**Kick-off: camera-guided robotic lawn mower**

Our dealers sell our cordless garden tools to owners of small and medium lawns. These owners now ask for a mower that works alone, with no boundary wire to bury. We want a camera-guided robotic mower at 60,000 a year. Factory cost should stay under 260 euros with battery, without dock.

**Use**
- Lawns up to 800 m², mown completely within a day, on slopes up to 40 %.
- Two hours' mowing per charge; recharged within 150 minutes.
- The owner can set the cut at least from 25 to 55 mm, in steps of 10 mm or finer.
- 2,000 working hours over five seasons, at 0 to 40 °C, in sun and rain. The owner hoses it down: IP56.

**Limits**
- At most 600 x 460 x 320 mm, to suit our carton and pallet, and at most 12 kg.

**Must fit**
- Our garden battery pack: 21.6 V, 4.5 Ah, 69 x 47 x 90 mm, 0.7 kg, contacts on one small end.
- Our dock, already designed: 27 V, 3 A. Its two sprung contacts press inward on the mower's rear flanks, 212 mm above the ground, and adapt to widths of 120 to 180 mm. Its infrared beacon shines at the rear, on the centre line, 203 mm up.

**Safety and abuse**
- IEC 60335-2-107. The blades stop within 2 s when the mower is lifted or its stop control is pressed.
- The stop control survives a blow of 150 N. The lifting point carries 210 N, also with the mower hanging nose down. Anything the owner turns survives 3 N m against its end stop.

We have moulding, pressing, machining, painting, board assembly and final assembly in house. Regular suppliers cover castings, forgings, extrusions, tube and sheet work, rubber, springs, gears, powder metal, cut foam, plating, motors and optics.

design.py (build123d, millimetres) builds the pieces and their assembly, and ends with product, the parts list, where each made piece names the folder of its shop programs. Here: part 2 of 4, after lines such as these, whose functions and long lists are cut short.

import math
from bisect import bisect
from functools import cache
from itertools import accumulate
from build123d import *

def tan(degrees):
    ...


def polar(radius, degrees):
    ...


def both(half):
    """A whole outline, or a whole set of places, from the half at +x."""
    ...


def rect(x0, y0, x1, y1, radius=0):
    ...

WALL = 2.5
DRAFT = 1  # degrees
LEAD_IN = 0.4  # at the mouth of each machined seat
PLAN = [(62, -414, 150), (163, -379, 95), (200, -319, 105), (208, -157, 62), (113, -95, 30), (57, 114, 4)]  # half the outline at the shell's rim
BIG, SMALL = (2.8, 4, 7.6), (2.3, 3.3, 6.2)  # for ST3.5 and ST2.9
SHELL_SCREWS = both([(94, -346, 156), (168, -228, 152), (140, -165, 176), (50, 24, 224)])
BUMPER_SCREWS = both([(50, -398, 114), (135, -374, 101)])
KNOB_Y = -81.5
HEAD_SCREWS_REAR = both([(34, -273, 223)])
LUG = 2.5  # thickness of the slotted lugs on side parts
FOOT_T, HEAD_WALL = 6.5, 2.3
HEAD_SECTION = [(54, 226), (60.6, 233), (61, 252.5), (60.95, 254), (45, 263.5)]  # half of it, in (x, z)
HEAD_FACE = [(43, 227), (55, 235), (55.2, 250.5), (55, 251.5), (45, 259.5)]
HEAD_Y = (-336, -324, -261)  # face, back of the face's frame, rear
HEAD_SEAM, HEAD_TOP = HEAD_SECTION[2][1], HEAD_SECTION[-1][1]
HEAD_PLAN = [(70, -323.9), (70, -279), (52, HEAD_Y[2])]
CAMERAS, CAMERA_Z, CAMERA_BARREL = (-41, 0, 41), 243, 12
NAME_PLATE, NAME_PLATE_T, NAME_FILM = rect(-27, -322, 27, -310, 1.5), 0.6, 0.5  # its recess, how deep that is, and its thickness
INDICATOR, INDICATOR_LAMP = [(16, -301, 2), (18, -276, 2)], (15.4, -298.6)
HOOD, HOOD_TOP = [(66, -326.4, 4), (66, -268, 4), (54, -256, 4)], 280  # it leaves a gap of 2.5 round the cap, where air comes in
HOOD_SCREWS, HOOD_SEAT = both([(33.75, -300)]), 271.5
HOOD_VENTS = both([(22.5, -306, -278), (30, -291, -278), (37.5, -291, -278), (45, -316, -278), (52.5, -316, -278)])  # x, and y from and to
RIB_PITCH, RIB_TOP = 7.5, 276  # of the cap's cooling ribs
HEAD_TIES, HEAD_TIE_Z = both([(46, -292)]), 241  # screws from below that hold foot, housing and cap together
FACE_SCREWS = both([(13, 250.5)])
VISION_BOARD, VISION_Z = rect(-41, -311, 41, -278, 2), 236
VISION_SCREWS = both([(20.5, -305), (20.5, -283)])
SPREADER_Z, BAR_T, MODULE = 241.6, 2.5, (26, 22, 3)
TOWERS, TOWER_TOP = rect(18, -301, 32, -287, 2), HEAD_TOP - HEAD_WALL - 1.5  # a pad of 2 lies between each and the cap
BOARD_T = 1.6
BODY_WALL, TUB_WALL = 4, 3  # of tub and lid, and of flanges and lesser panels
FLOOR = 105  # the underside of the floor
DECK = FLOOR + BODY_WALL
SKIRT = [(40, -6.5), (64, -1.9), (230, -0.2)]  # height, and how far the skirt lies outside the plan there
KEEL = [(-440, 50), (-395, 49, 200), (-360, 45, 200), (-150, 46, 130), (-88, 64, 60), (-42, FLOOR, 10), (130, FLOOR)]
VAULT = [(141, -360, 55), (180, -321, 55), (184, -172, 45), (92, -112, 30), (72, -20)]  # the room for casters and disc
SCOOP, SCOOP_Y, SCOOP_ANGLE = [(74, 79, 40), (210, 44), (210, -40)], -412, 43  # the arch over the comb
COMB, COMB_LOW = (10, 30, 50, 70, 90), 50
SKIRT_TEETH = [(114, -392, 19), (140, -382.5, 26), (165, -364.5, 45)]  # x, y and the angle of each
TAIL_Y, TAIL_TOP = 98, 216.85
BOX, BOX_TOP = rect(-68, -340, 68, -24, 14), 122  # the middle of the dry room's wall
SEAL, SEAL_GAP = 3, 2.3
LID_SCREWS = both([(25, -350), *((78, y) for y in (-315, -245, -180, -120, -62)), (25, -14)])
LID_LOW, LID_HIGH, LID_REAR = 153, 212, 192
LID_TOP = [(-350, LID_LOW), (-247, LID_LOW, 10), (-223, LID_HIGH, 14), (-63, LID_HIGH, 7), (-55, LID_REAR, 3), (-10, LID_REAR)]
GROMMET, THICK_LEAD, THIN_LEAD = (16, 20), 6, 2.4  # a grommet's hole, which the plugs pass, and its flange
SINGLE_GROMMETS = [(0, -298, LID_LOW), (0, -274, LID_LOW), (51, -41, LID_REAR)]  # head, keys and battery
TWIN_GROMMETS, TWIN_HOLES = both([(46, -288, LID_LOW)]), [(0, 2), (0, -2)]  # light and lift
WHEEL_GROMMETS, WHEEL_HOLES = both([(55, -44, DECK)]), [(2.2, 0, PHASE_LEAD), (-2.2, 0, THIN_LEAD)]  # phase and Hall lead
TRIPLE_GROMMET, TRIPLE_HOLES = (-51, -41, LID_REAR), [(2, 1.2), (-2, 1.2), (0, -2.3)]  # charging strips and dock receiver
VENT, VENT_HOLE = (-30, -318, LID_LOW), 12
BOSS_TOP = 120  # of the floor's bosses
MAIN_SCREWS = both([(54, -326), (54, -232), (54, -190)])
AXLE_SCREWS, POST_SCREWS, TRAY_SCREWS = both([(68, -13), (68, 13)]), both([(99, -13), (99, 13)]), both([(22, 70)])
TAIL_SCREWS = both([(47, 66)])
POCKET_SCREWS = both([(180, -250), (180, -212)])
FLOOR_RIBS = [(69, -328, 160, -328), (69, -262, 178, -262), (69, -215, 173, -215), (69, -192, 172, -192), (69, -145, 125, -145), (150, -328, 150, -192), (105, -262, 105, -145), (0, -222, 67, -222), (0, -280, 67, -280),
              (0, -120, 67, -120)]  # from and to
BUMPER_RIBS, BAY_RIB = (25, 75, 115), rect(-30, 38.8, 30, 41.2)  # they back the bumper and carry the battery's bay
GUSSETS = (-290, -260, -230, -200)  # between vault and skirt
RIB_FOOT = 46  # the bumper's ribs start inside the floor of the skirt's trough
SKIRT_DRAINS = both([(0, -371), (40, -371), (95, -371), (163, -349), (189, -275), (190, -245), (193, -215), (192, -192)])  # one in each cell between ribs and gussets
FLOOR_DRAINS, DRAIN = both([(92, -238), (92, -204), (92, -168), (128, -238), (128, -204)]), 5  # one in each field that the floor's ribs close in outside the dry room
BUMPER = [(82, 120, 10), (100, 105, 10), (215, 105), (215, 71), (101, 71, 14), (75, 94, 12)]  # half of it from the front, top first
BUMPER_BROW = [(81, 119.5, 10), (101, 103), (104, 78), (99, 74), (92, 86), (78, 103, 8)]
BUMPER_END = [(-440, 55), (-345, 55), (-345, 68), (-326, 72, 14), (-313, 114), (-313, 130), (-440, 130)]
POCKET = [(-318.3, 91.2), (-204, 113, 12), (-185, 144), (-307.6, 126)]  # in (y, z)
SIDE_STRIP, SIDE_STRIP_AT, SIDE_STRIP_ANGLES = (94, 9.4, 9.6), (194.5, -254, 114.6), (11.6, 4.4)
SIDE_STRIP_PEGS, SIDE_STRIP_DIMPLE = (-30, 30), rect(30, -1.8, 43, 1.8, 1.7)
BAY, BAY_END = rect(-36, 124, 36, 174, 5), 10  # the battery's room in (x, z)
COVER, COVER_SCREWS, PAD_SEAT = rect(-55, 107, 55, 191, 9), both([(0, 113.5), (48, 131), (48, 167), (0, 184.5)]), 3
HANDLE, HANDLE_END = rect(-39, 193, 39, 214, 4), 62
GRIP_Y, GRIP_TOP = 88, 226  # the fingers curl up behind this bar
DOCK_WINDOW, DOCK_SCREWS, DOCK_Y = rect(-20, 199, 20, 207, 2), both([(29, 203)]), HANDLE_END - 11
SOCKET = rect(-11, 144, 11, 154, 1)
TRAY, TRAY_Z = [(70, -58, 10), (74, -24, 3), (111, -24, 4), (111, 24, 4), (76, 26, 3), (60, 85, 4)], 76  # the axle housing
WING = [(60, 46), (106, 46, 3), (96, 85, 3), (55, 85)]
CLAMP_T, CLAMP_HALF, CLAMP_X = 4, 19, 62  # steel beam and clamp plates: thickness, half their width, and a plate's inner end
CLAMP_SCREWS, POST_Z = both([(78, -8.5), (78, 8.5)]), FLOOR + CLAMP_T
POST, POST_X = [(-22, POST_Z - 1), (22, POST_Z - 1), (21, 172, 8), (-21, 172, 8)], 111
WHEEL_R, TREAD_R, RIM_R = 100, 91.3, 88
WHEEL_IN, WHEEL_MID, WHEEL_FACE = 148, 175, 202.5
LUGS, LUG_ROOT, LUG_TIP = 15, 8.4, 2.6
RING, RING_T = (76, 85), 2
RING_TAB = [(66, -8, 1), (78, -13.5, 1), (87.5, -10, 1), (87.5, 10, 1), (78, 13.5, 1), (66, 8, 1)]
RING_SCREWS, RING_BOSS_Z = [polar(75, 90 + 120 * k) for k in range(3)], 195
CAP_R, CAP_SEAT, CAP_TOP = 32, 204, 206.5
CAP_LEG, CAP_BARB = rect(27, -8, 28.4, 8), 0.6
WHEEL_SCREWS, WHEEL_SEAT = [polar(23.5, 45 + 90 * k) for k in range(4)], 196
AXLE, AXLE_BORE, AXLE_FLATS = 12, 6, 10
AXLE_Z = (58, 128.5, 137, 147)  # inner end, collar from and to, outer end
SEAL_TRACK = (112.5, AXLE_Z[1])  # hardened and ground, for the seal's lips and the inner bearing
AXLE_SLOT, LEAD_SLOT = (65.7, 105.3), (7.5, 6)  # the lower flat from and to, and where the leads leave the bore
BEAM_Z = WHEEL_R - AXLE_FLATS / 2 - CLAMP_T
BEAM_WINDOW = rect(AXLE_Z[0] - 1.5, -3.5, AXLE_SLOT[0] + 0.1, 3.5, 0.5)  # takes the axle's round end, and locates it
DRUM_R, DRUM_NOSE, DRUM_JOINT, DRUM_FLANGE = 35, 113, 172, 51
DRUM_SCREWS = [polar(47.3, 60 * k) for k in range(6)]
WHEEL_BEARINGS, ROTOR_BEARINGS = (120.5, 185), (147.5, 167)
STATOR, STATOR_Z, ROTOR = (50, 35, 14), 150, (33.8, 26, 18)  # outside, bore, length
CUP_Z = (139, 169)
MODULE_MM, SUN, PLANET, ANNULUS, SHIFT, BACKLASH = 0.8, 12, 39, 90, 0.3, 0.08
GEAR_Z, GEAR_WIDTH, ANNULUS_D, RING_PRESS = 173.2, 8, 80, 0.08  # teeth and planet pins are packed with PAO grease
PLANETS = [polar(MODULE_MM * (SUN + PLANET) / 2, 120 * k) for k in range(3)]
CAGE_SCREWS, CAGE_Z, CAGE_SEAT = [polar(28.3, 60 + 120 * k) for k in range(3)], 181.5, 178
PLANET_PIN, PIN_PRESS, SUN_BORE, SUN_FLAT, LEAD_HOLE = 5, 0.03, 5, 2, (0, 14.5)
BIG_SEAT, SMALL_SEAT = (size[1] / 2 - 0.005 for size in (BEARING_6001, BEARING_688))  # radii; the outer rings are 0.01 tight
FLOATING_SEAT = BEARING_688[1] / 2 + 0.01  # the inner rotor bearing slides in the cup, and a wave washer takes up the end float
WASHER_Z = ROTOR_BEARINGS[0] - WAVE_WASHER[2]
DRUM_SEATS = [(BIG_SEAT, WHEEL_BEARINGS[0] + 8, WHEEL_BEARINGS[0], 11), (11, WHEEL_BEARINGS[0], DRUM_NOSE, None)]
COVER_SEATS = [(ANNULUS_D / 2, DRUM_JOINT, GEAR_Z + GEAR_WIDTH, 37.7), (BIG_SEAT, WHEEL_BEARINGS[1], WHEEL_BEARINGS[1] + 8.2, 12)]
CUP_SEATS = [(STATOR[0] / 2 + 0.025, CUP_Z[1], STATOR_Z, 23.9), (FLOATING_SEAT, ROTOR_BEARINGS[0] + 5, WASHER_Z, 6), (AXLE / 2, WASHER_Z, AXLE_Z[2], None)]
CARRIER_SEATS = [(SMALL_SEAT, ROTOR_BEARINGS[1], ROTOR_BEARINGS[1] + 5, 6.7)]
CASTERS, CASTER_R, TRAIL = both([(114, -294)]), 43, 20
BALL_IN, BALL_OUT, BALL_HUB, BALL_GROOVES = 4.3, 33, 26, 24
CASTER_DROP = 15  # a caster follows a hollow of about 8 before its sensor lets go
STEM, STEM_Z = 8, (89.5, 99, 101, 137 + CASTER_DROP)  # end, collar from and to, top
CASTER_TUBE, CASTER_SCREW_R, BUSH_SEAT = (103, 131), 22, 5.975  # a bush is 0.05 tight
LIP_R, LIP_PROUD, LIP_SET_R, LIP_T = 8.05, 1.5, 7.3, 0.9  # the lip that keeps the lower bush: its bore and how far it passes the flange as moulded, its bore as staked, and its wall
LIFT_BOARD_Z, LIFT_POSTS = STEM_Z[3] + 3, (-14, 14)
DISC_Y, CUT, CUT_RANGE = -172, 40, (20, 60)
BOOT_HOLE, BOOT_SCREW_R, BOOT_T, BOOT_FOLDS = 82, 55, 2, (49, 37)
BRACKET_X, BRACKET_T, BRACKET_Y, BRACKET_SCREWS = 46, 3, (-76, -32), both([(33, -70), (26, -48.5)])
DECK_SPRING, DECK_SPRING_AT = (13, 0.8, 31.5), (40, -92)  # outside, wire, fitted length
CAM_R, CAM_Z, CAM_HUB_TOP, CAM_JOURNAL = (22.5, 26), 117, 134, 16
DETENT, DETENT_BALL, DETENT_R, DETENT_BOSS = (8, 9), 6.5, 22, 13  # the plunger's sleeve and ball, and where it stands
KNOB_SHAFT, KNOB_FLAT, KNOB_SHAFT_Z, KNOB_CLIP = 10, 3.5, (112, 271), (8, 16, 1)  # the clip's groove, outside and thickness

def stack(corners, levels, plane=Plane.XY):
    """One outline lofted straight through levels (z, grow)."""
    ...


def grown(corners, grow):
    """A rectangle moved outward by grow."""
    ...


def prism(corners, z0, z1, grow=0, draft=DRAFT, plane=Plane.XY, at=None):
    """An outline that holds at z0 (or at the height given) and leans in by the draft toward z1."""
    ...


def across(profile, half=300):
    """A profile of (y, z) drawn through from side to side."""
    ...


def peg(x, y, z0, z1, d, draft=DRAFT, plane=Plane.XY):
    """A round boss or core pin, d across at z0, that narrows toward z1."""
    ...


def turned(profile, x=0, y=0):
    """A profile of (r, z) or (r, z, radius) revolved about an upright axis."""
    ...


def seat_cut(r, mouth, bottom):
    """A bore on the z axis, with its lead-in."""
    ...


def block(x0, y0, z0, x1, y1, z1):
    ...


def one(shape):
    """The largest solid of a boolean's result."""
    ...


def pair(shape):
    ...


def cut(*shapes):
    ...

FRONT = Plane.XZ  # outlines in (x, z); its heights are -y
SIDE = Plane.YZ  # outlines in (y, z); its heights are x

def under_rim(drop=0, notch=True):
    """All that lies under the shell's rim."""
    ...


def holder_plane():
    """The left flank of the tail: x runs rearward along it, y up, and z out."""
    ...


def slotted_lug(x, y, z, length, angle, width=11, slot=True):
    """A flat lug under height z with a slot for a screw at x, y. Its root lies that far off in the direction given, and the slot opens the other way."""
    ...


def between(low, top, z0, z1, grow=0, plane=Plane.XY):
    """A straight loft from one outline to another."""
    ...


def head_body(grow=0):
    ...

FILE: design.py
def make_head_cap(holes=True):
    plan = both(HEAD_PLAN)
    slope = lambda grow: across([(-340, 240), (-340, 270), (HEAD_Y[2] - 8 + grow, 270), (HEAD_Y[2] + 5 + grow, 244), (HEAD_Y[2] + 5 + grow, 240)])
    with BuildPart() as cap:  # die-cast: it gives the module's heat to the air
        add(one(one(head_body() & prism(plan, HEAD_SEAM, 270, draft=1)) & slope(0)))
        cut(one(one(head_body(-HEAD_WALL) & prism([(x, y - 9 * (y < -300)) for x, y in plan], 250, 270, -HEAD_WALL, 1)) & slope(-2.6)))
        add([peg(x, y, HEAD_TOP - 1, HEAD_TOP - 8.5, 11.4) for x, y, _ in HEAD_SCREWS_REAR])
        add([one(peg(x, y, HEAD_TIE_Z, HEAD_TOP, 7, -1.5) & head_body(-1.1)) for x, y in HEAD_TIES])
        for x, y in HEAD_TIES * holes:
            cut(turned([(0, HEAD_TIE_Z), (BIG[0] / 2, HEAD_TIE_Z), (BIG[0] / 2, HEAD_TIE_Z + 10), (0, HEAD_TIE_Z + 10.8)], x, y))
        add([one(prism(rect(x - 1.2, -320, x + 1.2, -304 if abs(x) < 20 else -280), HEAD_SEAM - 2, RIB_TOP, at=HEAD_TOP) - head_body(-1.1))
             for x in (RIB_PITCH * (k - 7.5) for k in range(16))])  # cooling ribs, short ahead of the indicator
        add([peg(x, y, HEAD_TOP - 1, HOOD_SEAT, BIG[2]) for x, y in HOOD_SCREWS])
        cut(*(peg(x, y, HOOD_SEAT, HOOD_TOP, 12, -DRAFT) for x, y in HOOD_SCREWS))  # room for the hood's feet
        for x, y in HOOD_SCREWS * holes:  # blind, so that the head stays sealed
            cut(turned([(0, HOOD_SEAT), (BIG[0] / 2, HOOD_SEAT), (BIG[0] / 2, HEAD_TOP + 0.7), (0, HEAD_TOP - 0.1)], x, y))
        cut(*(peg(x, y, HEAD_TOP - 6, 270, 7.8, -DRAFT) + peg(x, y, 250, 260, 4.5, 0) for x, y, _ in HEAD_SCREWS_REAR))
        cut(prism(both(INDICATOR), HEAD_TOP - 0.8, 270, 0.15, 0), prism(rect(-14.6, -299.4, 14.6, -279, 1), 255, 270, draft=0))
    return cap.part


def name_plate_outline():
    return grown(NAME_PLATE, -0.2)


def make_name_plate():
    with BuildPart() as plate:
        add(prism(name_plate_outline(), 0, NAME_FILM, draft=0))
    return plate.part


def make_indicator_cover():
    with BuildPart() as cover:
        add(stack(both(INDICATOR), [(HEAD_TOP - 0.8, 0), (HOOD_TOP - 0.2, -0.4), (HOOD_TOP + 1, -1.5)]))  # stands up through the hood
        cut(prism(both(INDICATOR), HEAD_TOP - 0.8, HOOD_TOP - 1.5, -2))
    return cover.part


def make_head_hood():
    plan, under = both(HOOD), HOOD_TOP - WALL
    slope = lambda back: across([(-340, 240), (-340, 290), (-277.7 - back, 290), (-251 - back, 250), (-251 - back, 240)])
    with BuildPart() as hood:  # keeps hands and sun off the hot cap
        add(one(prism(plan, HEAD_SEAM, HOOD_TOP) & slope(0)))
        cut(one(prism(plan, HEAD_SEAM - 1, under, -WALL) & slope(3)))
        add([peg(x, y, under + 1, HOOD_SEAT, 10.8) for x, y in HOOD_SCREWS])
        cut(prism(both(HEAD_SECTION), 300, 340, 0.8, 0, FRONT))  # the front wall ends just above the face
        cut(prism(both(INDICATOR), under - 1, HOOD_TOP + 1, 0.3, 0), prism(NAME_PLATE, HOOD_TOP - NAME_PLATE_T, HOOD_TOP + 1, draft=0))
        cut(*(prism(rect(x - 1.5, y0, x + 1.5, y1, 1.4), under - 1, HOOD_TOP + 1, draft=0) for x, y0, y1 in HOOD_VENTS))
        cut(*(peg(x, y, HOOD_SEAT + WALL, HOOD_TOP + 1, 7.2, -DRAFT) + peg(x, y, HOOD_SEAT - 1, HOOD_TOP, BIG[1], 0) for x, y in HOOD_SCREWS))  # the screws' hot heads lie deep
    return hood.part


def make_head_face():
    face, front, back = both(HEAD_FACE), -HEAD_Y[0], -HEAD_Y[1]
    with BuildPart() as frame:
        add(between(both(HEAD_SECTION), face, back, front, plane=FRONT))
        cut(between(both([(52.5, 228.2), (58.5, 234), (58.6, 253), (44.5, 261.2)]), both([(44.5, 229), (54.2, 236), (54.2, 250.8), (44.5, 258.2)]), back, front - 3.2, plane=FRONT))
        cut(prism([face[k] for k in (0, 1, 3, 4, 5, 6, 8, 9)], front - 1.2, front + 1, -1.6, 0, FRONT))
        add([peg(x, z, front - 3, back - 0.07, SMALL[2] + 0.3, plane=FRONT) for x, z in FACE_SCREWS] + [peg(x, CAMERA_Z, front - 2, front + 0.3, 18, 0, FRONT) for x in CAMERAS])
        cut(*(peg(x, z, back - 0.1, front - 3.2, SMALL[0], 0.5, FRONT) for x, z in FACE_SCREWS))
        for x in CAMERAS:  # a hood for each lens, and a seat for its window
            cut(FRONT * turned([(0, back), (4.9, back), (4.9, front - 2), (6.05, front - 2), (6.05, front - 1.1), (7.8, front + 0.3), (7.8, front + 1), (0, front + 1)], x, CAMERA_Z))
    return frame.part


def make_face_plate():
    face, front = both(HEAD_FACE), -HEAD_Y[0]
    with BuildPart() as plate:
        add(prism([face[k] for k in (0, 1, 3, 4, 5, 6, 8, 9)], front - 1.2, front, -1.75, 0, FRONT))
        cut(*(peg(x, CAMERA_Z, front - 2, front + 1, 18.3, 0, FRONT) for x in CAMERAS))
    return plate.part


def make_camera_bar(holes=True):
    front, top = HEAD_Y[1], SPREADER_Z + BAR_T
    with BuildPart() as bar:  # holds the three cameras to each other, and leads the module's heat up two towers to the cap
        add(between(rect(-52, front + 0.12, 52, front + 2.6), rect(-52.3, front - 0.04, 52.3, front + 3), CAMERA_Z + 11.5, SPREADER_Z))
        add(between(rect(-52.3, front - 0.04, 52.3, front + 3), rect(-52, front + 0.1, 52, front + 2.7), SPREADER_Z, CAMERA_Z - 9.5))
        add(prism(both([(8, -302.2, 1), (14, -311), (14, front + 1), (27, front + 1), (27, -309), (33, -303), (33, -285), (27, -278, 3)]), SPREADER_Z, top, draft=2))  # leaves all three camera sockets open from above
        add([peg(x, y, SPREADER_Z, VISION_Z + BOARD_T, 6.8, 2) for x, y in VISION_SCREWS])
        add(pair(prism(TOWERS, top, TOWER_TOP, draft=1.5)))
        cut(*pair(prism(TOWERS, SPREADER_Z, TOWER_TOP - BAR_T, -BAR_T, 1.5)))
        cut(*(peg(x, y, top, VISION_Z, SMALL[1] + 0.4, 1.5) for x, y in VISION_SCREWS), peg(*INDICATOR_LAMP, top, SPREADER_Z, 4, 2))
        cut(prism([(-6.4, 256), (-6.1, CAMERA_Z - 6.1, 5.9), (6.1, CAMERA_Z - 6.1, 5.9), (6.4, 256)], -front - 4, 1 - front, draft=0, plane=FRONT))  # the middle camera drops in
        if holes:
            cut(*camera_bar_pins())
    return bar.part


def camera_bar_pins():
    back = -HEAD_Y[1]
    return [peg(x, CAMERA_Z, back + 1, back - 4, CAMERA_BARREL + 0.2, 0, FRONT) for x in CAMERAS if x] + [peg(x, z, back + 1, back - 4, SMALL[1], 0, FRONT) for x, z in FACE_SCREWS]


def make_camera():
    """z runs forward from its shoulder."""
    with BuildPart() as camera:
        with Locations((0, 0, -4)):
            Box(16, 16, 8)
        add(turned([(0, 0), (CAMERA_BARREL / 2, 0), (CAMERA_BARREL / 2, 9.5), (4.6, 10.5), (4.6, 12.4), (3.6, 12.4), (3.2, 11.6), (0, 12.5)]))
    return camera.part


# ---------------------------------------------------------------- chassis and tail
def hull(grow=0):
    return stack(both(PLAN), [(z, g + grow) for z, g in SKIRT])


def over_keel(rise=0):
    return across([*((p[0], p[1] + rise * (1.3 if -100 < p[0] < -50 else 1), *p[2:]) for p in KEEL), (130, 260), (-440, 260)])


def scoop(grow=0):
    return prism(both(SCOOP), 378 - grow, 420, grow, -SCOOP_ANGLE, FRONT, at=-SCOOP_Y)


def floor_boss(x, y, top=BOSS_TOP, size=BIG):
    return one(peg(x, y, top, DECK - 1, size[2], -DRAFT) - peg(x, y, top, DECK, size[0], 0.5))


def grommet_seat(x, y, z):
    """A hole in a wall whose top lies at z, thinned from below to the grommet's groove."""
    return peg(x, y, z - TUB_WALL, z + 1, GROMMET[0], 0) + peg(x, y, z - TUB_WALL, z - BODY_WALL - 0.5, GROMMET[1] - 0.5, -5)


def make_chassis():
    outside = one(one(hull() & over_keel()) & under_rim(0.8, False))
    comb = stack(both(PLAN), [(COMB_LOW, -16), (66, -7), (84, -2.5)])
    vault = lambda grow: prism(both(VAULT), 30, FLOOR + grow, grow, 0.7, at=45)
    with BuildPart() as chassis:
        add(outside)
        cut(scoop(), vault(0))
        add([one(comb & prism(rect(x - 1.6, -420, x + 1.6, -372), 83, 45, draft=0.8)) for x, in both([(x,) for x in COMB])])
        for x, y, angle in SKIRT_TEETH:
            add(pair(between(rect(-2.2, -1.4, 2.2, 8.4), rect(-1.4, -0.6, 1.4, 8), 67, 44.5).rotate(Axis.Z, angle).translate((x, y, 0))))
        cut(one(one(hull(-BODY_WALL) & over_keel(BODY_WALL)).cut(scoop(5.4), vault(BODY_WALL).fuse(block(-71, -30, 60, 71, 0, DECK - 0.5)))))
        cut(across([(TAIL_Y - 0.2, 95), (TAIL_Y - 1.5, 225), (140, 225), (140, 95)]))
        notch = one(prism(both([(215, 130), *BUMPER[3:]]), 300, 430, 1.2, 0, FRONT) & prism(BUMPER_END, -300, 300, 1.2, 0, SIDE))
        cut(one(notch - prism(both(PLAN), 60, 135, -9.5, 0)), *pair(prism([(-320.3, 90.8), *POCKET[1:3], (-310, 126)], 187.6, 220, 0.3, 0, SIDE)))
        add(one(prism(BOX, BOX_TOP, DECK - 1, 1.25, -DRAFT) - prism(BOX, BOX_TOP, DECK - 1, -1.25)))
        add([floor_boss(x, y, BOX_TOP + SEAL_GAP) for x, y in LID_SCREWS])
        add([floor_boss(x, y) for x, y in TAIL_SCREWS + POCKET_SCREWS + BRACKET_SCREWS + caster_screws()] + [floor_boss(x, y, size=SMALL) for x, y in MAIN_SCREWS])
        seat = clamp_outline()  # the floor steps up over each clamp plate
        add(pair(one(prism(seat, POST_Z + BODY_WALL, DECK - 1, 3, -DRAFT) & hull(-2))))
        cut(*pair(prism(seat, POST_Z, FLOOR - 1, 0.3, -DRAFT)), *(peg(x, y, POST_Z, POST_Z + 1, 5.5) for x, y in CLAMP_SCREWS))
        for places, low, top in ((TRAY_SCREWS + boot_screws(), FLOOR, FLOOR + 12), (AXLE_SCREWS, POST_Z, POST_Z + 14)):
            add([peg(x, y, low + BODY_WALL - 1, top + 0.4, BIG[2] + 0.4) for x, y in places])
            cut(*(peg(x, y, low, top - 1.6, BIG[0], 0.5) for x, y in places))
        add([rib for x0, y0, x1, y1 in FLOOR_RIBS for rib in pair(prism(rect(x0 - 1.2, y0 - 1.2, x1 + 1.2, y1 + 1.2), BOSS_TOP - 4, DECK - 1, draft=-DRAFT))])
        add([rib for y in GUSSETS for rib in pair(one(one(prism(rect(175, y - 1.1, 210, y + 1.1), 86, 48, draft=-0.6) & hull(-2)) - vault(2)))])
        behind = one(one(prism(both(PLAN), RIB_FOOT, FLOOR + 1, -7, 0.6, at=71) & over_keel(2)).cut(scoop(2), vault(2)))
        add([rib for x in BUMPER_RIBS for rib in pair(one(prism(rect(x - 1.2, -420, x + 1.2, -358), FLOOR + 1, RIB_FOOT, draft=-0.6) & behind))])
        add(prism(BAY_RIB, BAY[0][1] - WALL + (TAIL_Y + TUB_WALL - BAY_RIB[2][1]) * tan(0.7) - 0.05, DECK - 1, draft=-DRAFT))
        add([peg(x, y, z, DECK - 1, 17, -0.7) for x, y, z in SHELL_SCREWS])  # towers for the shell's screws
        cut(*(peg(x, y, z - WALL, FLOOR - 1, 11.6, -0.7) + peg(x, y, z + 1, z - 4, BIG[1], 0) for x, y, z in SHELL_SCREWS))
        add(peg(0, KNOB_Y, CAM_Z, DECK - 1, CAM_JOURNAL + 5.6, -DRAFT))  # the height cam's bearing, and the boss that holds its detent and stops it
        add([peg(*cam_place(DETENT_R, 0), CAM_Z - 0.4, DECK - 1, DETENT_BOSS, -DRAFT), peg(*DECK_SPRING_AT, DECK - 1, DECK + 7, DECK_SPRING[0] - 2.6, 3)])
        cut(peg(0, KNOB_Y, DECK, CAM_Z, CAM_JOURNAL + 0.3, -0.5), peg(*cam_place(DETENT_R, 0), CAM_Z, CAM_Z - 0.4 - DETENT[1], DETENT[0] - 0.08, 0), peg(*DECK_SPRING_AT, DECK + 8, DECK, 5.8))
        cut(peg(0, DISC_Y, FLOOR, DECK, BOOT_HOLE, -DRAFT), *(peg(x, y, FLOOR, DECK, 18.5, -DRAFT) for x, y in CASTERS), *(grommet_seat(*at) for at in WHEEL_GROMMETS))
        cut(*(peg(x, y, 40, 54, DRAIN, -DRAFT) for x, y in SKIRT_DRAINS), *(peg(x, y, FLOOR, DECK, DRAIN, -DRAFT) for x, y in FLOOR_DRAINS))
    return chassis.part


def make_lid():
    low, seat, flange = BOX_TOP - 4, BOX_TOP + SEAL_GAP, BOX_TOP + SEAL_GAP + TUB_WALL
    under = lambda depth: prism([(-350, 100), *LID_TOP, (-10, 100)], -90, 90, -depth, 0, SIDE)
    top = LID_HIGH
    with BuildPart() as lid:
        add(stack(BOX, [(low, 4.7), (seat, 4.8), (flange, 4.75)]))
        add(one(prism(BOX, flange, 220, -1.6) & under(0)))
        for x, y in LID_SCREWS:
            add(prism(rect(-7, -5.5, 5, 5.5, 2), seat, flange, draft=2).rotate(Axis.Z, (x < 0) * 180 if abs(x) > 70 else math.copysign(90, y + 100)).translate((x, y, 0)))
        cut(one(prism(BOX, low - 1, 220, -5.2, at=flange) & under(BODY_WALL)), one(prism(BOX, low, seat, 2.5) - prism(BOX, low, seat, -2.5, -DRAFT)))
        add([peg(0, KNOB_Y, top - 1, top + 5, 28, 0.5), peg(0, KNOB_Y, top - 1, top - 5, 28, 0.5), peg(0, KNOB_Y, top - 4, CAM_HUB_TOP + KNOB_CLIP[2] + 0.4, 18.6, 0.5)])  # the sleeve keeps clip, shaft and cam down
        cut(peg(0, KNOB_Y, top - 2, top + 6, 21.5, 0), peg(0, KNOB_Y, top - 6, top, KNOB_SHAFT + 0.2, 0), peg(0, KNOB_Y, top - 5, CAM_HUB_TOP, KNOB_SHAFT + 1.2, -0.5))
        cut(*(peg(x, y, seat - 1, flange + 1, BIG[1], 0) for x, y in LID_SCREWS), *(grommet_seat(*at) for at in [*SINGLE_GROMMETS, *TWIN_GROMMETS, TRIPLE_GROMMET]))
        cut(peg(*VENT, LID_LOW - BODY_WALL, VENT_HOLE, -DRAFT))
    return lid.part


def bumper_ring(grow, low=64, top=123):
    return stack(both(PLAN), [(low, grow - 2.5), (78, grow), (100, grow + 0.5), (top, grow - 1.5)])


def bumper_band(grow):
    return prism(both(BUMPER), 300, 430, grow, 0.6, FRONT, at=400)


def brow(depth):
    """The raised middle of the bumper, less a layer of that depth."""
    return one(stack(both(PLAN), [(70, -depth), (104, 4.6 - depth), (115 - depth / 2, 4.6 - depth), (122 - depth / 2, 1.5 - depth)]) & prism(both(BUMPER_BROW), 380, 430, -0.6 - depth, 2, FRONT, at=405))


def bumper_hollow():
    return one(one(bumper_ring(-1.8, 63, 124) & bumper_band(-WALL)) + one(brow(3) - bumper_ring(-3, 62, 125)))


def make_bumper():
    ring, band = bumper_ring, bumper_band
    end = lambda grow: prism(BUMPER_END, -300, 300, grow, 0, SIDE)
    with BuildPart() as bumper:
        add(one(one(one(ring(1.2) & band(0)) & end(0)) - prism(both(PLAN), 60, 130, -6.5, 0)))
        add(one(brow(0) - ring(0, 62, 125)))
        cut(bumper_hollow())
        add([one(slotted_lug(x, y, z, 30, -90) & (brow(1.5) if abs(x) < BUMPER[0][0] else ring(-0.3, 62, 125)).fuse(ring(-0.4, 62, 125))) for x, y, z in BUMPER_SCREWS])
    return bumper.part


def side_strip_plane():
    """The back of the left pocket: x runs rearward along the strip, z out."""
    slope, skew = SIDE_STRIP_ANGLES
    return Plane(SIDE_STRIP_AT, (tan(skew), 1, tan(slope)), (1, -tan(skew), 0))


@cache
def make_side_pocket_left():
    plane = side_strip_plane()
    recess = [(-314, 95), (-205.8, 115.8, 8), (-188.4, 146), (-303.3, 130)]
    with BuildPart() as pocket:
        add(one(one(prism(POCKET, 210, 180, draft=0.6, plane=SIDE, at=200) & hull()) & under_rim(0.8, False)))
        split(bisect_by=plane.offset(-WALL), keep=Keep.TOP)
        cut(one(prism(recess, 188, 210, draft=-7, plane=SIDE, at=196).split(plane, Keep.TOP)))
        for x, y in POCKET_SCREWS[:2]:
            add(one(slotted_lug(x, y, BOSS_TOP + LUG, 22, 0).split(plane.offset(-1), Keep.BOTTOM)))
        cut(*(one(peg(*tuple(plane.from_local_coords((u, 0, -1.3)))[1:], 180, 205, 4.3, 0, SIDE)) for u in SIDE_STRIP_PEGS))
    return pocket.part


def make_side_pocket_right():
    with BuildPart() as pocket:
        add(make_side_pocket_left())
        mirror(about=Plane.YZ, mode=Mode.REPLACE)
    return pocket.part


def make_side_strip():
    length, high, out = SIDE_STRIP
    bar = rect(-length / 2, -high / 2, length / 2, high / 2, high / 2 - 0.3)
    with BuildPart() as strip:
        add(prism(bar, 0, out))
        fillet(strip.faces().sort_by(Axis.Z)[-1].edges(), 2.4)
        cut(*(prism(rect(a, -2, b, 2, 1), 0, out - 2.4) for a, b in ((-44, -33), (-27, -1), (1, 27), (33, 44))))
        cut(prism(SIDE_STRIP_DIMPLE, out, out - 0.5, draft=10))  # at the rear end
        add([peg(u, 0, 0, -2.6, 3.8, 0) for u in SIDE_STRIP_PEGS])
    return strip.part

def grip_cores(top):
    """The room for the fingertips behind the handle's bar, and the cores in the bar."""
    half = lambda y: HANDLE[1][0] - (TAIL_Y + TUB_WALL - y) * tan(2) - 0.2
    room = prism(both([(half(GRIP_Y), GRIP_Y, 2), (half(HANDLE_END), HANDLE_END + 0.3, 2)]), HANDLE[2][1] - 6, top, draft=-0.6)
    return [room, *(prism(rect(x - 12, GRIP_Y + 2.8, x + 12, TAIL_Y - 1, 1), HANDLE[2][1] + 3, top, draft=-0.6) for x in (-26.6, 0, 26.6))]


def make_tail_panel(holes=True):
    face, bay = -TAIL_Y - TUB_WALL, -BAY_END
    with BuildPart() as panel:  # lifted by its handle, it bears on the shell's rim, and its tongue stands behind the shell's wall
        add(prism(both([(59.5, FLOOR, 2), (60.5, TAIL_TOP, 2), (20, TAIL_TOP), (18, TAIL_TOP + 5.5, 2)]), face, -TAIL_Y, draft=0, plane=FRONT))
        add([prism(BAY, -TAIL_Y, bay + WALL, WALL, 0.7, FRONT, at=face), prism(rect(*HANDLE[0][:2], HANDLE[2][0], GRIP_TOP - WALL, 4), -TAIL_Y, WALL - HANDLE_END, WALL, 2, FRONT, at=face)])
        add([peg(x, z, -TAIL_Y, 11 - TAIL_Y, BIG[2] + 0.4, plane=FRONT) for x, z in COVER_SCREWS])
        add([peg(x, z, -HANDLE_END, -DOCK_Y, SMALL[2] + 0.3, plane=FRONT) for x, z in DOCK_SCREWS])
        add([slotted_lug(x, y, BOSS_TOP + LUG, TAIL_Y + 1 - y, 90, 14, slot=False) for x, y in TAIL_SCREWS])
        for x, y in TAIL_SCREWS * holes:
            cut(peg(x, y, BOSS_TOP - 1, BOSS_TOP + LUG + 1, BIG[1], 0))
        cut(prism(BAY, face, bay, draft=0.7, plane=FRONT), prism(HANDLE, face, -HANDLE_END, draft=2, plane=FRONT))
        if holes:
            cut(*grip_cores(GRIP_TOP + 1))
        cut(prism(SOCKET, bay - 1, bay + 4, draft=0, plane=FRONT), prism(DOCK_WINDOW, -HANDLE_END - 1, 4 - HANDLE_END, draft=0, plane=FRONT))
        cut(*(peg(x, z, face, face + 12, BIG[0], 0.5, FRONT) for x, z in COVER_SCREWS), *(peg(x, z, -DOCK_Y, 2 - HANDLE_END, SMALL[0], 0.5, FRONT) for x, z in DOCK_SCREWS))
    return panel.part


def make_dock_window():
    with BuildPart() as window:  # lets the dock's infrared beacon in
        add(prism(DOCK_WINDOW, -HANDLE_END - 1.5, -HANDLE_END, 2.5, 0, FRONT))
        add(prism(DOCK_WINDOW, -HANDLE_END, 1.5 - HANDLE_END, -0.1, 0, FRONT))
    return window.part


def make_battery_cover():
    face = -TAIL_Y - TUB_WALL
    with BuildPart() as cover:
        add(stack(COVER, [(face, 0), (face - 2.5, -0.1), (face - 6, -1.4)], FRONT))
        room = prism(COVER, face, face - 3.5, -WALL, 8, FRONT) - prism(BAY, face, face - 4, 6.4, -2, FRONT)
        cut(*one(room).cut(*(peg(x, z, face, face - 4, 11, -2, FRONT) for x, z in COVER_SCREWS)).solids(), prism(BAY, face, face - PAD_SEAT, 0.2, 2, FRONT))
        cut(one(prism(BAY, face, face - 1.9, 5, 0, FRONT) - prism(BAY, face, face - 2, 1.6, 0, FRONT)))  # the seal's groove
        cut(*(peg(x, z, face - WALL, face - 7, 7.2, -DRAFT, FRONT) + peg(x, z, face, face - 4, BIG[1], 0, FRONT) for x, z in COVER_SCREWS))
    return cover.part


def beam_outline():
    return rect(0.1 - AXLE_SLOT[1], -CLAMP_HALF, AXLE_SLOT[1] - 0.1, CLAMP_HALF, 3)


def clamp_outline():
    return rect(CLAMP_X, -CLAMP_HALF, POST_X, CLAMP_HALF, 3)


def beam_holes():
    return [*((x, y, BIG[1]) for x, y in AXLE_SCREWS + POST_SCREWS), *((x, y, 4.3) for x, y in CLAMP_SCREWS)]


def make_axle_beam():
    with BuildPart() as beam:  # lies under the flats of both axles, and takes the wheels' torque and overhang
        add(prism(beam_outline(), 0, CLAMP_T, draft=0))
        cut(*pair(prism(BEAM_WINDOW, 0, CLAMP_T, draft=0)), *(peg(x, y, 0, CLAMP_T, d, 0) for x, y, d in beam_holes()))
    return beam.part


def make_axle_clamp():
    with BuildPart() as clamp:  # two M4 draw it onto the axle's upper flat with 5 kN, and nothing else lies between it and the beam
        add(prism(clamp_outline(), 0, CLAMP_T, draft=0))
        cut(*(peg(x, y, 0, CLAMP_T, BIG[1], 0) for x, y in AXLE_SCREWS[:2] + POST_SCREWS[:2]), *(peg(x, y, 0, CLAMP_T, 4, 0) for x, y in CLAMP_SCREWS[:2]))
    return clamp.part


def make_axle_housing():
    tray, floor = both(TRAY), TRAY_Z + BODY_WALL
    seats = [*((x, y, BEAM_Z) for x, y in AXLE_SCREWS + POST_SCREWS), *((x, y, FLOOR) for x, y in TRAY_SCREWS)]
    with BuildPart() as housing:  # covers the beam and the wheels' leads
        add(prism(tray, FLOOR, TRAY_Z, draft=2))
        add(pair(prism(WING, FLOOR, FLOOR - TUB_WALL, draft=2)))
        add([prism(rect(x - 1.2, -52, x + 1.2, 58, 1), TRAY_Z, TRAY_Z - 4, draft=2) for x in (-36, -12, 12, 36)])
        room = prism(tray, FLOOR, floor, -3.5, 2)
        webs = [prism(rect(x, y - 1.2, x * 1.15, y + 1.2), BEAM_Z - 1, floor - 1, draft=-DRAFT) for x, y in POST_SCREWS]
        cut(*room.cut(*(peg(x, y, z, floor - 1, 11.6, -DRAFT) for x, y, z in seats), *webs).solids())
        cut(*pair(prism([(-7.2, FLOOR + 1), (-6.4, WHEEL_R - 6.6), (6.4, WHEEL_R - 6.6), (7.2, FLOOR + 1)], 105.5, 115, draft=0, plane=SIDE)))
        cut(*(peg(x, y, z - TUB_WALL, TRAY_Z - 5, 7.6, -DRAFT) + peg(x, y, z, z - 4, BIG[1], 0) for x, y, z in seats))
        cut(*(peg(x, y, TRAY_Z - 1, floor + 1, 12, DRAFT) for x, y, _ in SHELL_SCREWS if y > 0))  # a driver reaches the shell's screws here
    return housing.part


def post_pins():
    flank = holder_plane().offset(WALL)
    inner = Plane(flank.origin + Vector(0, 0, POST_Z), z_dir=flank.z_dir - Vector(0, 0, tan(DRAFT)))
    round_boss = lambda x, y: [(u, y + v * math.copysign(1, y)) for u, v in ((80, -4.9), (x - BIG[2] / 2, -4.9), (x - BIG[2] / 2, 3.6), (x + 1.5, 3.6), (x + 1.5, 6.4), (80, 6.4))]
    pockets = [one(prism(round_boss(x, y), POST_Z, POST_Z + 11.5).split(inner, Keep.TOP)) for x, y in POST_SCREWS[:2]]
    return [*pockets, *(peg(x, y, POST_Z, POST_Z + 12, BIG[0], 0.5) for x, y in POST_SCREWS[:2])]


def make_axle_post_left(holes=True):
    flank = holder_plane()
    with BuildPart() as post:  # stands on the axle's clamp beside the tail
        add(one(prism(POST, 75, POST_X, draft=0.6, plane=SIDE, at=95).split(flank.offset(-0.1), Keep.TOP)))
        cells = [[(a, POST_Z + 3.2 + 11 * (abs(a + b) > 1), 1), (b, POST_Z + 3.2 + 11 * (abs(a + b) > 1), 1), (b, 169, r), (a, 169, s)] for a, b, r, s in ((-18.3, -8, 1, 5), (-6, 6, 1, 1), (8, 18.3, 5, 1))]
        cut(*(one(prism(cell, POST_X, 75, draft=0.6, plane=SIDE).split(flank.offset(WALL), Keep.TOP)) for cell in cells))
        for x, y in POST_SCREWS[:2]:
            cut(prism(rect(y - 5, POST_Z + 3.2, y + 5, POST_Z + 15, 1), POST_X, x + 3.8, -0.2, 0.6, SIDE))
        split(bisect_by=Plane((POST_X, 0, POST_Z + 17), z_dir=(1, 0, tan(10))), keep=Keep.BOTTOM)
        if holes:
            cut(block(70, -30, POST_Z - 5, 120, 30, POST_Z), *post_pins())
    return post.part


def make_axle_post_right(holes=True):
    with BuildPart() as post:
        add(make_axle_post_left(holes))
        mirror(about=Plane.YZ, mode=Mode.REPLACE)
    return post.part


# ---------------------------------------------------------------- rear wheels
def rim_radius(z):
    return RIM_R - (z - WHEEL_IN) * tan(DRAFT)


def wheel_outside():
    """The wheel's profile from its rim's inner end, over the dish, to the cap's seat."""
    return [(RIM_R, WHEEL_IN), (rim_radius(WHEEL_FACE), WHEEL_FACE), (52.5, WHEEL_FACE), (43, 196.4, 3), (36.5, 206, 2), (CAP_R + 0.3, 206)]


def make_wheel():
    back = WHEEL_FACE - 3
    with BuildPart() as wheel:
        add(turned([*wheel_outside(), (CAP_R + 0.2, CAP_SEAT), (CAP_R - 1, CAP_SEAT), (CAP_R - 1, WHEEL_SEAT + 3), (17.2, WHEEL_SEAT + 3), (17.2, WHEEL_SEAT), (34, WHEEL_SEAT), (34.4, 201.5), (35.8, 201.5),
                    (41.5, 193.4), (44.6, 193.4), (53.6, back), (rim_radius(back) - 3, back), (RIM_R - 3, WHEEL_IN)]))
        add(one(peg(0, 0, back + 1, 180, 114) - peg(0, 0, back + 1, 180, 109, -DRAFT)))
        web = prism([(55.5, back + 1), (55.5, 181), (78, 176), (80, WHEEL_IN + 3), (85.6, WHEEL_IN + 3), (85.4, back + 1)], -3, 3, draft=0, plane=FRONT)
        rib = one(web & prism(rect(40, -1.3, 95, 1.3), back + 2, WHEEL_IN, draft=0.6))
        add([rib.rotate(Axis.Z, 15 + 30 * k) for k in range(12)])
        cut(*(peg(x, y, 190, 205, SMALL[2] + 0.7, 0) for x, y in RING_SCREWS), *(peg(x, y, 190, 200, 4.5, 0) for x, y in WHEEL_SCREWS))
        cut(*pair(prism([(x - 0.7 * (x < CAP_LEG[1][0]), y) for x, y, _ in CAP_LEG], 190, 200, 0.1, 0)))  # the cap's legs spring inward in these slots
    return wheel.part


def make_tread():
    lug = [(TREAD_R - 2, -LUG_ROOT / 2), (WHEEL_R, -LUG_TIP / 2, 0.8), (WHEEL_R, LUG_TIP / 2, 0.8), (TREAD_R - 2, LUG_ROOT / 2)]
    with BuildPart() as tread:
        add(turned([(RIM_R, WHEEL_IN), (TREAD_R - 0.5, WHEEL_IN), (TREAD_R, WHEEL_MID), (TREAD_R - 0.8, WHEEL_FACE), (rim_radius(WHEEL_FACE), WHEEL_FACE)]))
        for end, first in ((WHEEL_FACE, -90), (WHEEL_IN, 90)):  # two staggered rows
            row = prism(lug, WHEEL_MID, end, draft=0.6)
            add([row.rotate(Axis.Z, first + 360 * k / LUGS) for k in range(LUGS)])
    return tread.part


def make_wheel_ring():
    top = WHEEL_FACE + RING_T
    with BuildPart() as ring:
        add(turned([(RING[0], WHEEL_FACE), (RING[1], WHEEL_FACE), (RING[1] - 0.3, top), (RING[0] + 0.3, top)]))
        tab = stack(RING_TAB, [(WHEEL_FACE, 0), (top + 0.2, -0.1), (top + 1.2, -0.7)])
        add([tab.rotate(Axis.Z, 90 + 120 * k) for k in range(3)])
        add([peg(x, y, WHEEL_FACE, RING_BOSS_Z, SMALL[2] + 0.3) for x, y in RING_SCREWS])
        cut(*(peg(x, y, RING_BOSS_Z, WHEEL_FACE, SMALL[0], 0.5) for x, y in RING_SCREWS))
    return ring.part


def make_wheel_cap():
    with BuildPart() as cap:
        add(turned([(0, CAP_TOP), (CAP_R - 0.05, CAP_TOP - 0.3, 0.6), (CAP_R, CAP_SEAT), (0, CAP_SEAT)]))
        (inner, _, _), (outer, _, _), tip = *CAP_LEG[:2], WHEEL_SEAT - 3
        leg = [(inner - 0.15, CAP_SEAT), (outer, CAP_SEAT), (outer, WHEEL_SEAT + 0.1), (outer + CAP_BARB, WHEEL_SEAT - 0.5), (outer + CAP_BARB, WHEEL_SEAT - 1), (outer - 0.4, tip), (inner, tip)]
        add(pair(one(prism(leg, -9, 9, draft=0, plane=FRONT) & prism(rect(20, CAP_LEG[0][1], 31, CAP_LEG[2][1]), CAP_SEAT, tip, draft=0.6))))  # a barb on each leg holds behind the web
    return cap.part


def make_wheel_back():
    with BuildPart() as back:
        add(turned([(DRUM_R + 1.5, WHEEL_IN), (RIM_R - 3.7, WHEEL_IN), (RIM_R - 3.8, WHEEL_IN + 3), (DRUM_R + 1.5, WHEEL_IN + 3)]))
        add([peg(x, y, RING_BOSS_Z, WHEEL_IN + 2, 11, -0.7) for x, y in RING_SCREWS])
        cut(*(peg(x, y, RING_BOSS_Z - 1.6, WHEEL_IN - 1, 6.8, -0.7) + peg(x, y, 190, 200, SMALL[1], 0) for x, y in RING_SCREWS))
    return back.part


# ---------------------------------------------------------------- hub drives
def axle_profile(stock=0):
    """stock: left on the seal's track for grinding. The end that is pressed into the motor's cup is knurled."""
    (start, collar, seat, end), r = AXLE_Z, AXLE / 2
    track = [(r, SEAL_TRACK[0]), (r + stock, SEAL_TRACK[0] + 0.5)] if stock else []
    return [(r - 0.5, start), (r, start + 0.5), *track, (r + stock, collar), (7.5, collar), (7.5, seat), (r + 0.015, seat), (r + 0.015, end - 0.5), (r - 0.485, end)]


def make_axle():
    (start, collar, seat, end), flat = AXLE_Z, AXLE_FLATS / 2
    with BuildPart() as axle:
        add(turned([(AXLE_BORE / 2, start), *axle_profile(), (AXLE_BORE / 2, end)]))
        cut(block(-8, flat, start - 1, 8, 8, POST_X + 0.5), block(-8, -flat, AXLE_SLOT[0], 8, -8, AXLE_SLOT[1]))
        with BuildSketch(Plane.XZ):  # the leads leave the bore here
            with Locations((0, (collar + seat) / 2)):
                SlotOverall(*LEAD_SLOT, rotation=90)
        extrude(amount=-8, mode=Mode.SUBTRACT)
    return axle.part


def make_drum(holes=True):
    joint, seat = DRUM_JOINT, WHEEL_BEARINGS[0]
    with BuildPart() as drum:
        add(turned([(11, DRUM_NOSE), (18.5, DRUM_NOSE), (19, 116), (DRUM_R - 0.3, 124, 3), (DRUM_R + 0.6, joint - 5, 1), (DRUM_FLANGE - 0.2, joint - 5), (DRUM_FLANGE, joint), (43, joint), (43, joint - 1.15), (41, joint - 1.15),
                    (41, joint), (39.9, joint), (39.8, joint + 1.2), (37.8, joint + 1.2), (37.6, joint - 1), (32.9, joint - 1, 1), (31.9, 126.3, 1), (20, 120.2, 1), (17.2, 120.2, 1), (16.8, seat + 8), (BIG_SEAT, seat + 8), (BIG_SEAT, seat), (11, seat)]))
        rib = one(prism([(17, 114.5), (24, 114.5), (31, 123), (17, 118)], -2, 2, draft=0, plane=FRONT) & prism(rect(10, -1.2, 40, 1.2), 124, 113, draft=2))
        add([rib.rotate(Axis.Z, 45 * k) for k in range(8)])
        cut(seat_cut(*DRUM_SEATS[0][:3]), seat_cut(11, DRUM_NOSE, seat))
        if holes:
            cut(*(peg(x, y, joint - 6, joint + 1, 3, 0) for x, y in DRUM_SCREWS))
    return drum.part


def make_drum_cover(holes=True):
    joint, seat, ring = DRUM_JOINT, WHEEL_BEARINGS[1], GEAR_Z + GEAR_WIDTH
    with BuildPart() as cover:
        add(turned([(ANNULUS_D / 2, joint), (DRUM_FLANGE, joint), (DRUM_FLANGE - 0.1, joint + 3), (43.4, joint + 3, 0.8), (43, 183), (39.5, 189, 2), (17.3, 189, 0.8), (17, 198, 1), (0, 198), (0, 195), (11.8, 195), (12, seat + 8.2),
                    (BIG_SEAT, seat + 8.2), (BIG_SEAT, seat), (17, seat), (17.5, 186), (37.4, 186, 1), (37.7, ring), (ANNULUS_D / 2, ring)]))
        add([peg(x, y, WHEEL_SEAT, 188, 8, -2) for x, y in WHEEL_SCREWS])
        cut(*(seat_cut(*size[:3]) for size in COVER_SEATS))
        cut(*(peg(x, y, joint, joint + 3, 3.4, -2) for x, y in DRUM_SCREWS))
        for x, y in WHEEL_SCREWS * holes:  # blind, so that the drum stays shut
            cut(peg(x, y, WHEEL_SEAT, WHEEL_SEAT - 6.2, 4, 0), turned([(0, WHEEL_SEAT - 6), (1.65, WHEEL_SEAT - 6), (1.65, WHEEL_SEAT - 7.4), (0, WHEEL_SEAT - 8.4)], x, y))
    return cover.part


def make_motor_cup(holes=True):
    (low, top), seat, bore = CUP_Z, ROTOR_BEARINGS[0], CUP_SEATS[0][0]
    with BuildPart() as cup:
        add(turned([(6, AXLE_Z[2]), (9.5, AXLE_Z[2]), (10, low), (27.5, low, 1.5), (28.2, top), (bore, top), (bore, STATOR_Z), (23.9, STATOR_Z), (23.7, low + 3, 1), (11, low + 3, 1), (10.6, seat + 5), (FLOATING_SEAT, seat + 5), (FLOATING_SEAT, WASHER_Z), (6, WASHER_Z)]))
        add([one(peg(x, y, top, low + 2, 6.2) - peg(0, 0, low, top, 53, 0)) for x, y in CAGE_SCREWS])
        cut(seat_cut(bore, top, top - 1), seat_cut(*CUP_SEATS[1][:3]), seat_cut(AXLE / 2, AXLE_Z[2], WASHER_Z))
        for x, y in CAGE_SCREWS * holes:
            cut(peg(x, y, top, top - 9, 3, 0), turned([(0, top - 8), (1.25, top - 8), (1.25, top - 11), (0, top - 11.75)], x, y))
        cut(peg(*LEAD_HOLE, low + 4, low - 1, 6.4, 2))
    return cup.part


def make_planet_carrier(holes=True):
    low, seat = CUP_Z[1], ROTOR_BEARINGS[1]
    with BuildPart() as carrier:
        add(turned([(SMALL_SEAT, seat), (10.6, seat), (10.8, low), (23.6, low), (23.7, seat + 0.5), (STATOR[0] / 2, seat + 0.5), (STATOR[0] / 2, low), (31.4, low), (31.3, low + 3), (10.6, low + 3), (10.4, GEAR_Z - 0.2), (6.6, GEAR_Z - 0.2),
                    (6.7, seat + 5), (SMALL_SEAT, seat + 5)]))
        add([peg(x, y, low + 2, GEAR_Z - 0.1, 10, 3) for x, y in PLANETS])
        cut(seat_cut(*CARRIER_SEATS[0][:3]), *(peg(x, y, low, low + 3, 3.4, -2) for x, y in CAGE_SCREWS))
        if holes:
            cut(*(peg(x, y, low - 1, GEAR_Z, PLANET_PIN - PIN_PRESS, 0) for x, y in PLANETS))
    return carrier.part


def make_planet_cage(holes=True):
    top, seat = CAGE_Z + 2.8, WHEEL_BEARINGS[1]
    with BuildPart() as cage:  # its stub carries the drum's outer bearing
        add(turned([(3.2, CAGE_Z), (33.6, CAGE_Z), (33.5, top), (7.8, top), (7.6, seat), (6, seat), (6, seat + 8 - LEAD_IN), (6 - LEAD_IN, seat + 8), (0, seat + 8), (0, seat + 5), (2.8, seat + 5)]))
        add([peg(x, y, CAGE_Z, CUP_Z[1] + 3, 9.4, 1.5) for x, y in CAGE_SCREWS])
        cut(*(peg(x, y, CAGE_SEAT, top, 6, -2) + peg(x, y, CAGE_SEAT + 1, 170, 3.7, 1.5) for x, y in CAGE_SCREWS))
        cut(*(peg(x, y, CAGE_Z, CAGE_Z + 0.4, 10, 5) for x, y in PLANETS))  # room for each planet's gate mark
        if holes:
            cut(*(peg(x, y, CAGE_Z, top, PLANET_PIN + 0.02, 0) for x, y in PLANETS))
    return cage.part


def rotor_shaft_profile():
    a, b = ROTOR_BEARINGS
    end, pin, seat = GEAR_Z + GEAR_WIDTH, SUN_BORE / 2 - 0.015, ROTOR[1] / 2 - 0.015
    return [(3.7, a), (4, a + 0.3), (4, a + 5), (5, a + 5), (5, a + 6), (seat, a + 6), (seat, b - 1), (5, b - 1), (5, b), (4, b), (4, GEAR_Z - 0.3), (3.7, GEAR_Z), (pin, GEAR_Z), (pin, end - 0.3), (pin - 0.3, end)]


def make_rotor_shaft():
    profile = rotor_shaft_profile()
    with BuildPart() as shaft:
        add(turned([(0, profile[0][1]), *profile, (0, profile[-1][1])]))
        cut(block(-3, SUN_FLAT - 0.03, GEAR_Z, 3, 3, GEAR_Z + GEAR_WIDTH))
    return shaft.part


def teeth(count, shift, tip, root, thinner):
    """The outline of involute teeth, 20 degrees; tip and root in modules from the pitch circle. One tooth points along +x."""
    pitch, angle = MODULE_MM * count / 2, math.radians(20)
    base, outer, inner = pitch * math.cos(angle), pitch + MODULE_MM * (tip + shift), pitch - MODULE_MM * (root - shift)
    involute = lambda a: math.tan(a) - a
    half = lambda r: math.degrees((MODULE_MM * (math.pi / 2 + 2 * shift * math.tan(angle)) - thinner) / (2 * pitch) + involute(angle) - involute(math.acos(min(base / r, 1))))
    start, edges = max(base, inner), []
    for k in range(count):
        at = lambda r, side, k=k: polar(r, 360 * k / count + side * half(r))
        for side in (-1, 1):
            edges.append(Edge.make_three_point_arc(at(start, side), at((start + outer) / 2, side), at(outer, side)))
            if start > inner:
                edges.append(Edge.make_line(at(inner, side), at(start, side)))
        edges += [Edge.make_line(at(outer, -1), at(outer, 1)), Edge.make_line(at(inner, 1), at(inner, -1, k + 1))]
    return Face(Wire(edges)).translate((0, 0, GEAR_Z))


def make_sun_gear():
    with BuildPart() as sun:  # driven by a flat, and held with retaining compound
        add(Solid.extrude(teeth(SUN, SHIFT, 0.95, 1.25, BACKLASH), (0, 0, GEAR_WIDTH)))
        cut(flatted(GEAR_Z, GEAR_Z + GEAR_WIDTH, SUN_BORE, SUN_FLAT), turned([(0, GEAR_Z), (SUN_BORE / 2 + LEAD_IN, GEAR_Z), (SUN_FLAT - 0.1, GEAR_Z + LEAD_IN + 0.6), (0, GEAR_Z + LEAD_IN + 0.6)]))
    return sun.part


def make_planet_gear():
    top = GEAR_Z + GEAR_WIDTH
    with BuildPart() as planet:
        add(Solid.extrude(teeth(PLANET, -SHIFT, 0.95, 1.25, BACKLASH), (0, 0, GEAR_WIDTH)))
        cut(peg(0, 0, GEAR_Z, top, PLANET_PIN + 0.12, 0), *(turned([(4.8, z), (12, z), (11.8, z + d), (5, z + d)]) for z, d in ((GEAR_Z, 2.6), (top, -2.6))))
    return planet.part


def make_ring_gear():
    r, top = (ANNULUS_D + RING_PRESS) / 2, GEAR_Z + GEAR_WIDTH
    with BuildPart() as ring:  # knurled outside, so that it holds in the warm cover
        add(turned([(0, GEAR_Z), (r, GEAR_Z), (r, top - 0.5), (r - 0.5, top), (0, top)]))
        cut(Solid.extrude(teeth(ANNULUS, -SHIFT, 1.2, 0.8, -BACKLASH), (0, 0, GEAR_WIDTH)))
    return ring.part


def make_stator():
    outer, bore, length = STATOR
    with BuildPart() as stator:
        add(turned([(bore / 2, STATOR_Z), (outer / 2, STATOR_Z, 0.3), (outer / 2, STATOR_Z + length), (bore / 2, STATOR_Z + length)]))
        with Locations((0, 0, STATOR_Z + length / 2)), PolarLocations(bore / 2, 18):
            Box(2.4, 1.2, length, mode=Mode.SUBTRACT)
    return stator.part


def make_windings():
    with BuildPart() as windings:  # one end of the coils
        add(turned([(18.8, 0), (23.4, 0), (23.4, 2.8), (22.2, 4), (20, 4), (18.8, 2.8)]))
        with Locations((0, 0, 4)), PolarLocations(21, 18):
            Box(7, 0.8, 6, mode=Mode.SUBTRACT)
    return windings.part


def make_hall_board():
    end = STATOR_Z - 4
    with BuildPart() as hall:  # part of the motor as sold; it lies on the coils, toward the cup's floor
        add(one(turned(rect(17.9, end - 1.2, 23.1, end)) & block(-30, 0, end - 2, 30, -30, end)))
        add([block(-1.4, -17.65, end - 1, 1.4, -18.65, STATOR_Z - 0.2).rotate(Axis.Z, 12 * k) for k in (-1, 0, 1)])
        add([block(1.4 * k - 0.6, -20.5, end - 2.5, 1.4 * k + 0.6, -21.7, end - 1) for k in range(-2, 3)])
    return hall.part


def make_rotor():
    outer, bore, length = ROTOR
    with BuildPart() as rotor:
        add(turned(rect(bore / 2, STATOR_Z - 2, outer / 2, STATOR_Z - 2 + length)))
        with Locations((0, 0, STATOR_Z - 2 + length / 2)), PolarLocations(outer / 2, 20):
            Box(4, 0.5, length, mode=Mode.SUBTRACT)
    return rotor.part


# ---------------------------------------------------------------- casters
def caster_screws():
    return [(x + math.copysign(1, x) * dx, y + dy) for x, y in CASTERS for dx, dy in (polar(CASTER_SCREW_R, 120 * k) for k in range(3))]


def make_caster_housing(staked=True):
    low, top = CASTER_TUBE
    face, outside = STEM_Z[2], LIP_R + LIP_T
    if staked:  # a hot tool rolls the lip in under the lower bush's flange
        lip = [(LIP_R, face), (LIP_SET_R, face), (LIP_SET_R, face - LIP_T), (outside, face - LIP_T, LIP_T)]
    else:
        lip = [(LIP_R + (low - face + LIP_PROUD) * tan(DRAFT), face - LIP_PROUD), (outside, face - LIP_PROUD)]
    with BuildPart() as housing:
        add(turned([(BUSH_SEAT, low), (LIP_R, low), *lip, (9.3, BOSS_TOP), (27.5, BOSS_TOP), (27.4, BOSS_TOP + 3), (9.3, BOSS_TOP + 3), (9.1, top), (BUSH_SEAT, top), (BUSH_SEAT, top - 6), (5.3, top - 6), (5.1, low + 6),
                    (BUSH_SEAT, low + 6)]))
        web = one(prism([(8.5, BOSS_TOP + 2), (26, BOSS_TOP + 2), (26, BOSS_TOP + 4), (8.5, top - 1)], -2, 2, draft=0, plane=FRONT) & prism(rect(0, -1.1, 30, 1.1), BOSS_TOP, top))
        add([web.rotate(Axis.Z, 60 + 120 * k) for k in range(3)])
        add([peg(0, y, LIFT_BOARD_Z, BOSS_TOP + 2, SMALL[2], -0.5) for y in LIFT_POSTS])
        cut(*(peg(0, y, LIFT_BOARD_Z, LIFT_BOARD_Z - 16, SMALL[0], 0.5) for y in LIFT_POSTS), *(peg(*polar(CASTER_SCREW_R, 120 * k), 115, 125, BIG[1], 0) for k in range(3)))
        cut(*(peg(0, y, BOSS_TOP, LIFT_BOARD_Z - 18.5, 3.6) for y in LIFT_POSTS))  # cores the posts from below
    return housing.part


def stem_profile():
    end, low, top, tip = STEM_Z
    groove, r = CASTER_TUBE[1] + 2 + CASTER_DROP, STEM / 2
    return [(r - 0.485, end), (r + 0.015, end + 0.5), (r + 0.015, low), (7, low), (7, top), (r - 0.015, top), (r - 0.015, groove), (3, groove), (3, groove + 0.75), (r - 0.015, groove + 0.75), (r - 0.015, tip - 0.5), (r - 0.515, tip)]


def make_caster_stem():
    with BuildPart() as stem:  # knurled where it is pressed into the arm
        add(turned([(0, STEM_Z[0]), *stem_profile(), (0, STEM_Z[3])]))
    return stem.part


def make_caster_arm(holes=True):
    top = STEM_Z[1]
    blade = [(-7, 87), (TRAIL - 6.5, CASTER_R - 2), (TRAIL + 6.5, CASTER_R + 2), (7, 87)]
    with BuildPart() as arm:
        add(pair(prism(blade, 0, 3, draft=3, plane=SIDE)) + pair(peg(TRAIL, CASTER_R, 0, BALL_IN - 0.3, 17, 3, SIDE)))
        add(turned([(0, 84.3), (7.5, 85), (7.5, top - 0.25), (STEM / 2, top), (0, top + 0.25)]))
        if holes:
            cut(turned([(0, top + 1), (STEM / 2, top + 1), (STEM / 2, STEM_Z[0] - 0.7), (0, STEM_Z[0] - 3.1)]), peg(TRAIL, CASTER_R, -5, 5, STEM, 0, SIDE), seat_cut(STEM / 2, top, top - 1))
    return arm.part


def caster_axle_profile():
    groove, r, end = BALL_HUB + 0.3, STEM / 2, BALL_HUB + 4
    half = [(r + 0.015, BALL_IN - 0.3), (r - 0.015, BALL_IN), (r - 0.015, groove), (3.5, groove), (3.5, groove + 0.95), (r - 0.015, groove + 0.95), (r - 0.015, end - 0.5), (r - 0.415, end)]
    return [*((x, -z) for x, z in reversed(half)), *half]


def make_caster_axle():
    profile = caster_axle_profile()
    with BuildPart() as axle:  # knurled in the middle
        add(turned([(0, profile[0][1]), *profile, (0, profile[-1][1])]))
    return axle.part


def make_caster_ball():
    curve = lambda depth, z0, z1: [((CASTER_R + 0.1 - depth) * math.sqrt(1 - ((z - 2) / (34 - depth)) ** 2), z) for z in (z0 + (z1 - z0) * math.sin(math.pi * k / 12) for k in range(7))]
    outer, inner = curve(0, BALL_IN, BALL_OUT), curve(3.2, BALL_IN, BALL_OUT - 4.6)
    with BuildPart() as ball:  # half a ball, hollow toward the arm
        with BuildSketch(Plane.XZ):
            with BuildLine():
                Spline(*outer)
                Polyline(outer[-1], (14, BALL_OUT), (13.6, BALL_HUB), (4.15, BALL_HUB), (4.15, BALL_HUB - 3), (5.5, BALL_HUB - 3), (5.7, BALL_IN + 12), (BUSH_SEAT, BALL_IN + 12), (BUSH_SEAT, BALL_IN + 6.5), (6.15, BALL_IN + 2), (8.8, BALL_IN + 2),
                         (9, BALL_HUB - 3), (16.4, BALL_HUB - 3), (16.7, inner[-1][1]), inner[-1])
                Spline(*inner)
                Line(inner[0], outer[0])
            make_face()
        revolve(axis=Axis.Z)
        web = one(prism([(8, BALL_IN + 4), (41, BALL_IN + 4), (37.5, 16), (27, 26.6), (15, 30), (15, BALL_HUB - 2), (8, BALL_HUB - 2)], -2, 2, draft=0, plane=FRONT) & prism(rect(0, -1.1, 45, 1.1), 31, 5, draft=0.6))
        add([web.rotate(Axis.Z, 60 * k + 7.5) for k in range(6)])
        groove = peg(CASTER_R + 0.9, 0, 0, 26, 4.4, 0).rotate(Axis((CASTER_R + 0.9, 0, BALL_IN), (0, 1, 0)), -9)
        cut(*(groove.rotate(Axis.Z, 360 * k / BALL_GROOVES) for k in range(BALL_GROOVES)))  # the shallow tread
    return ball.part
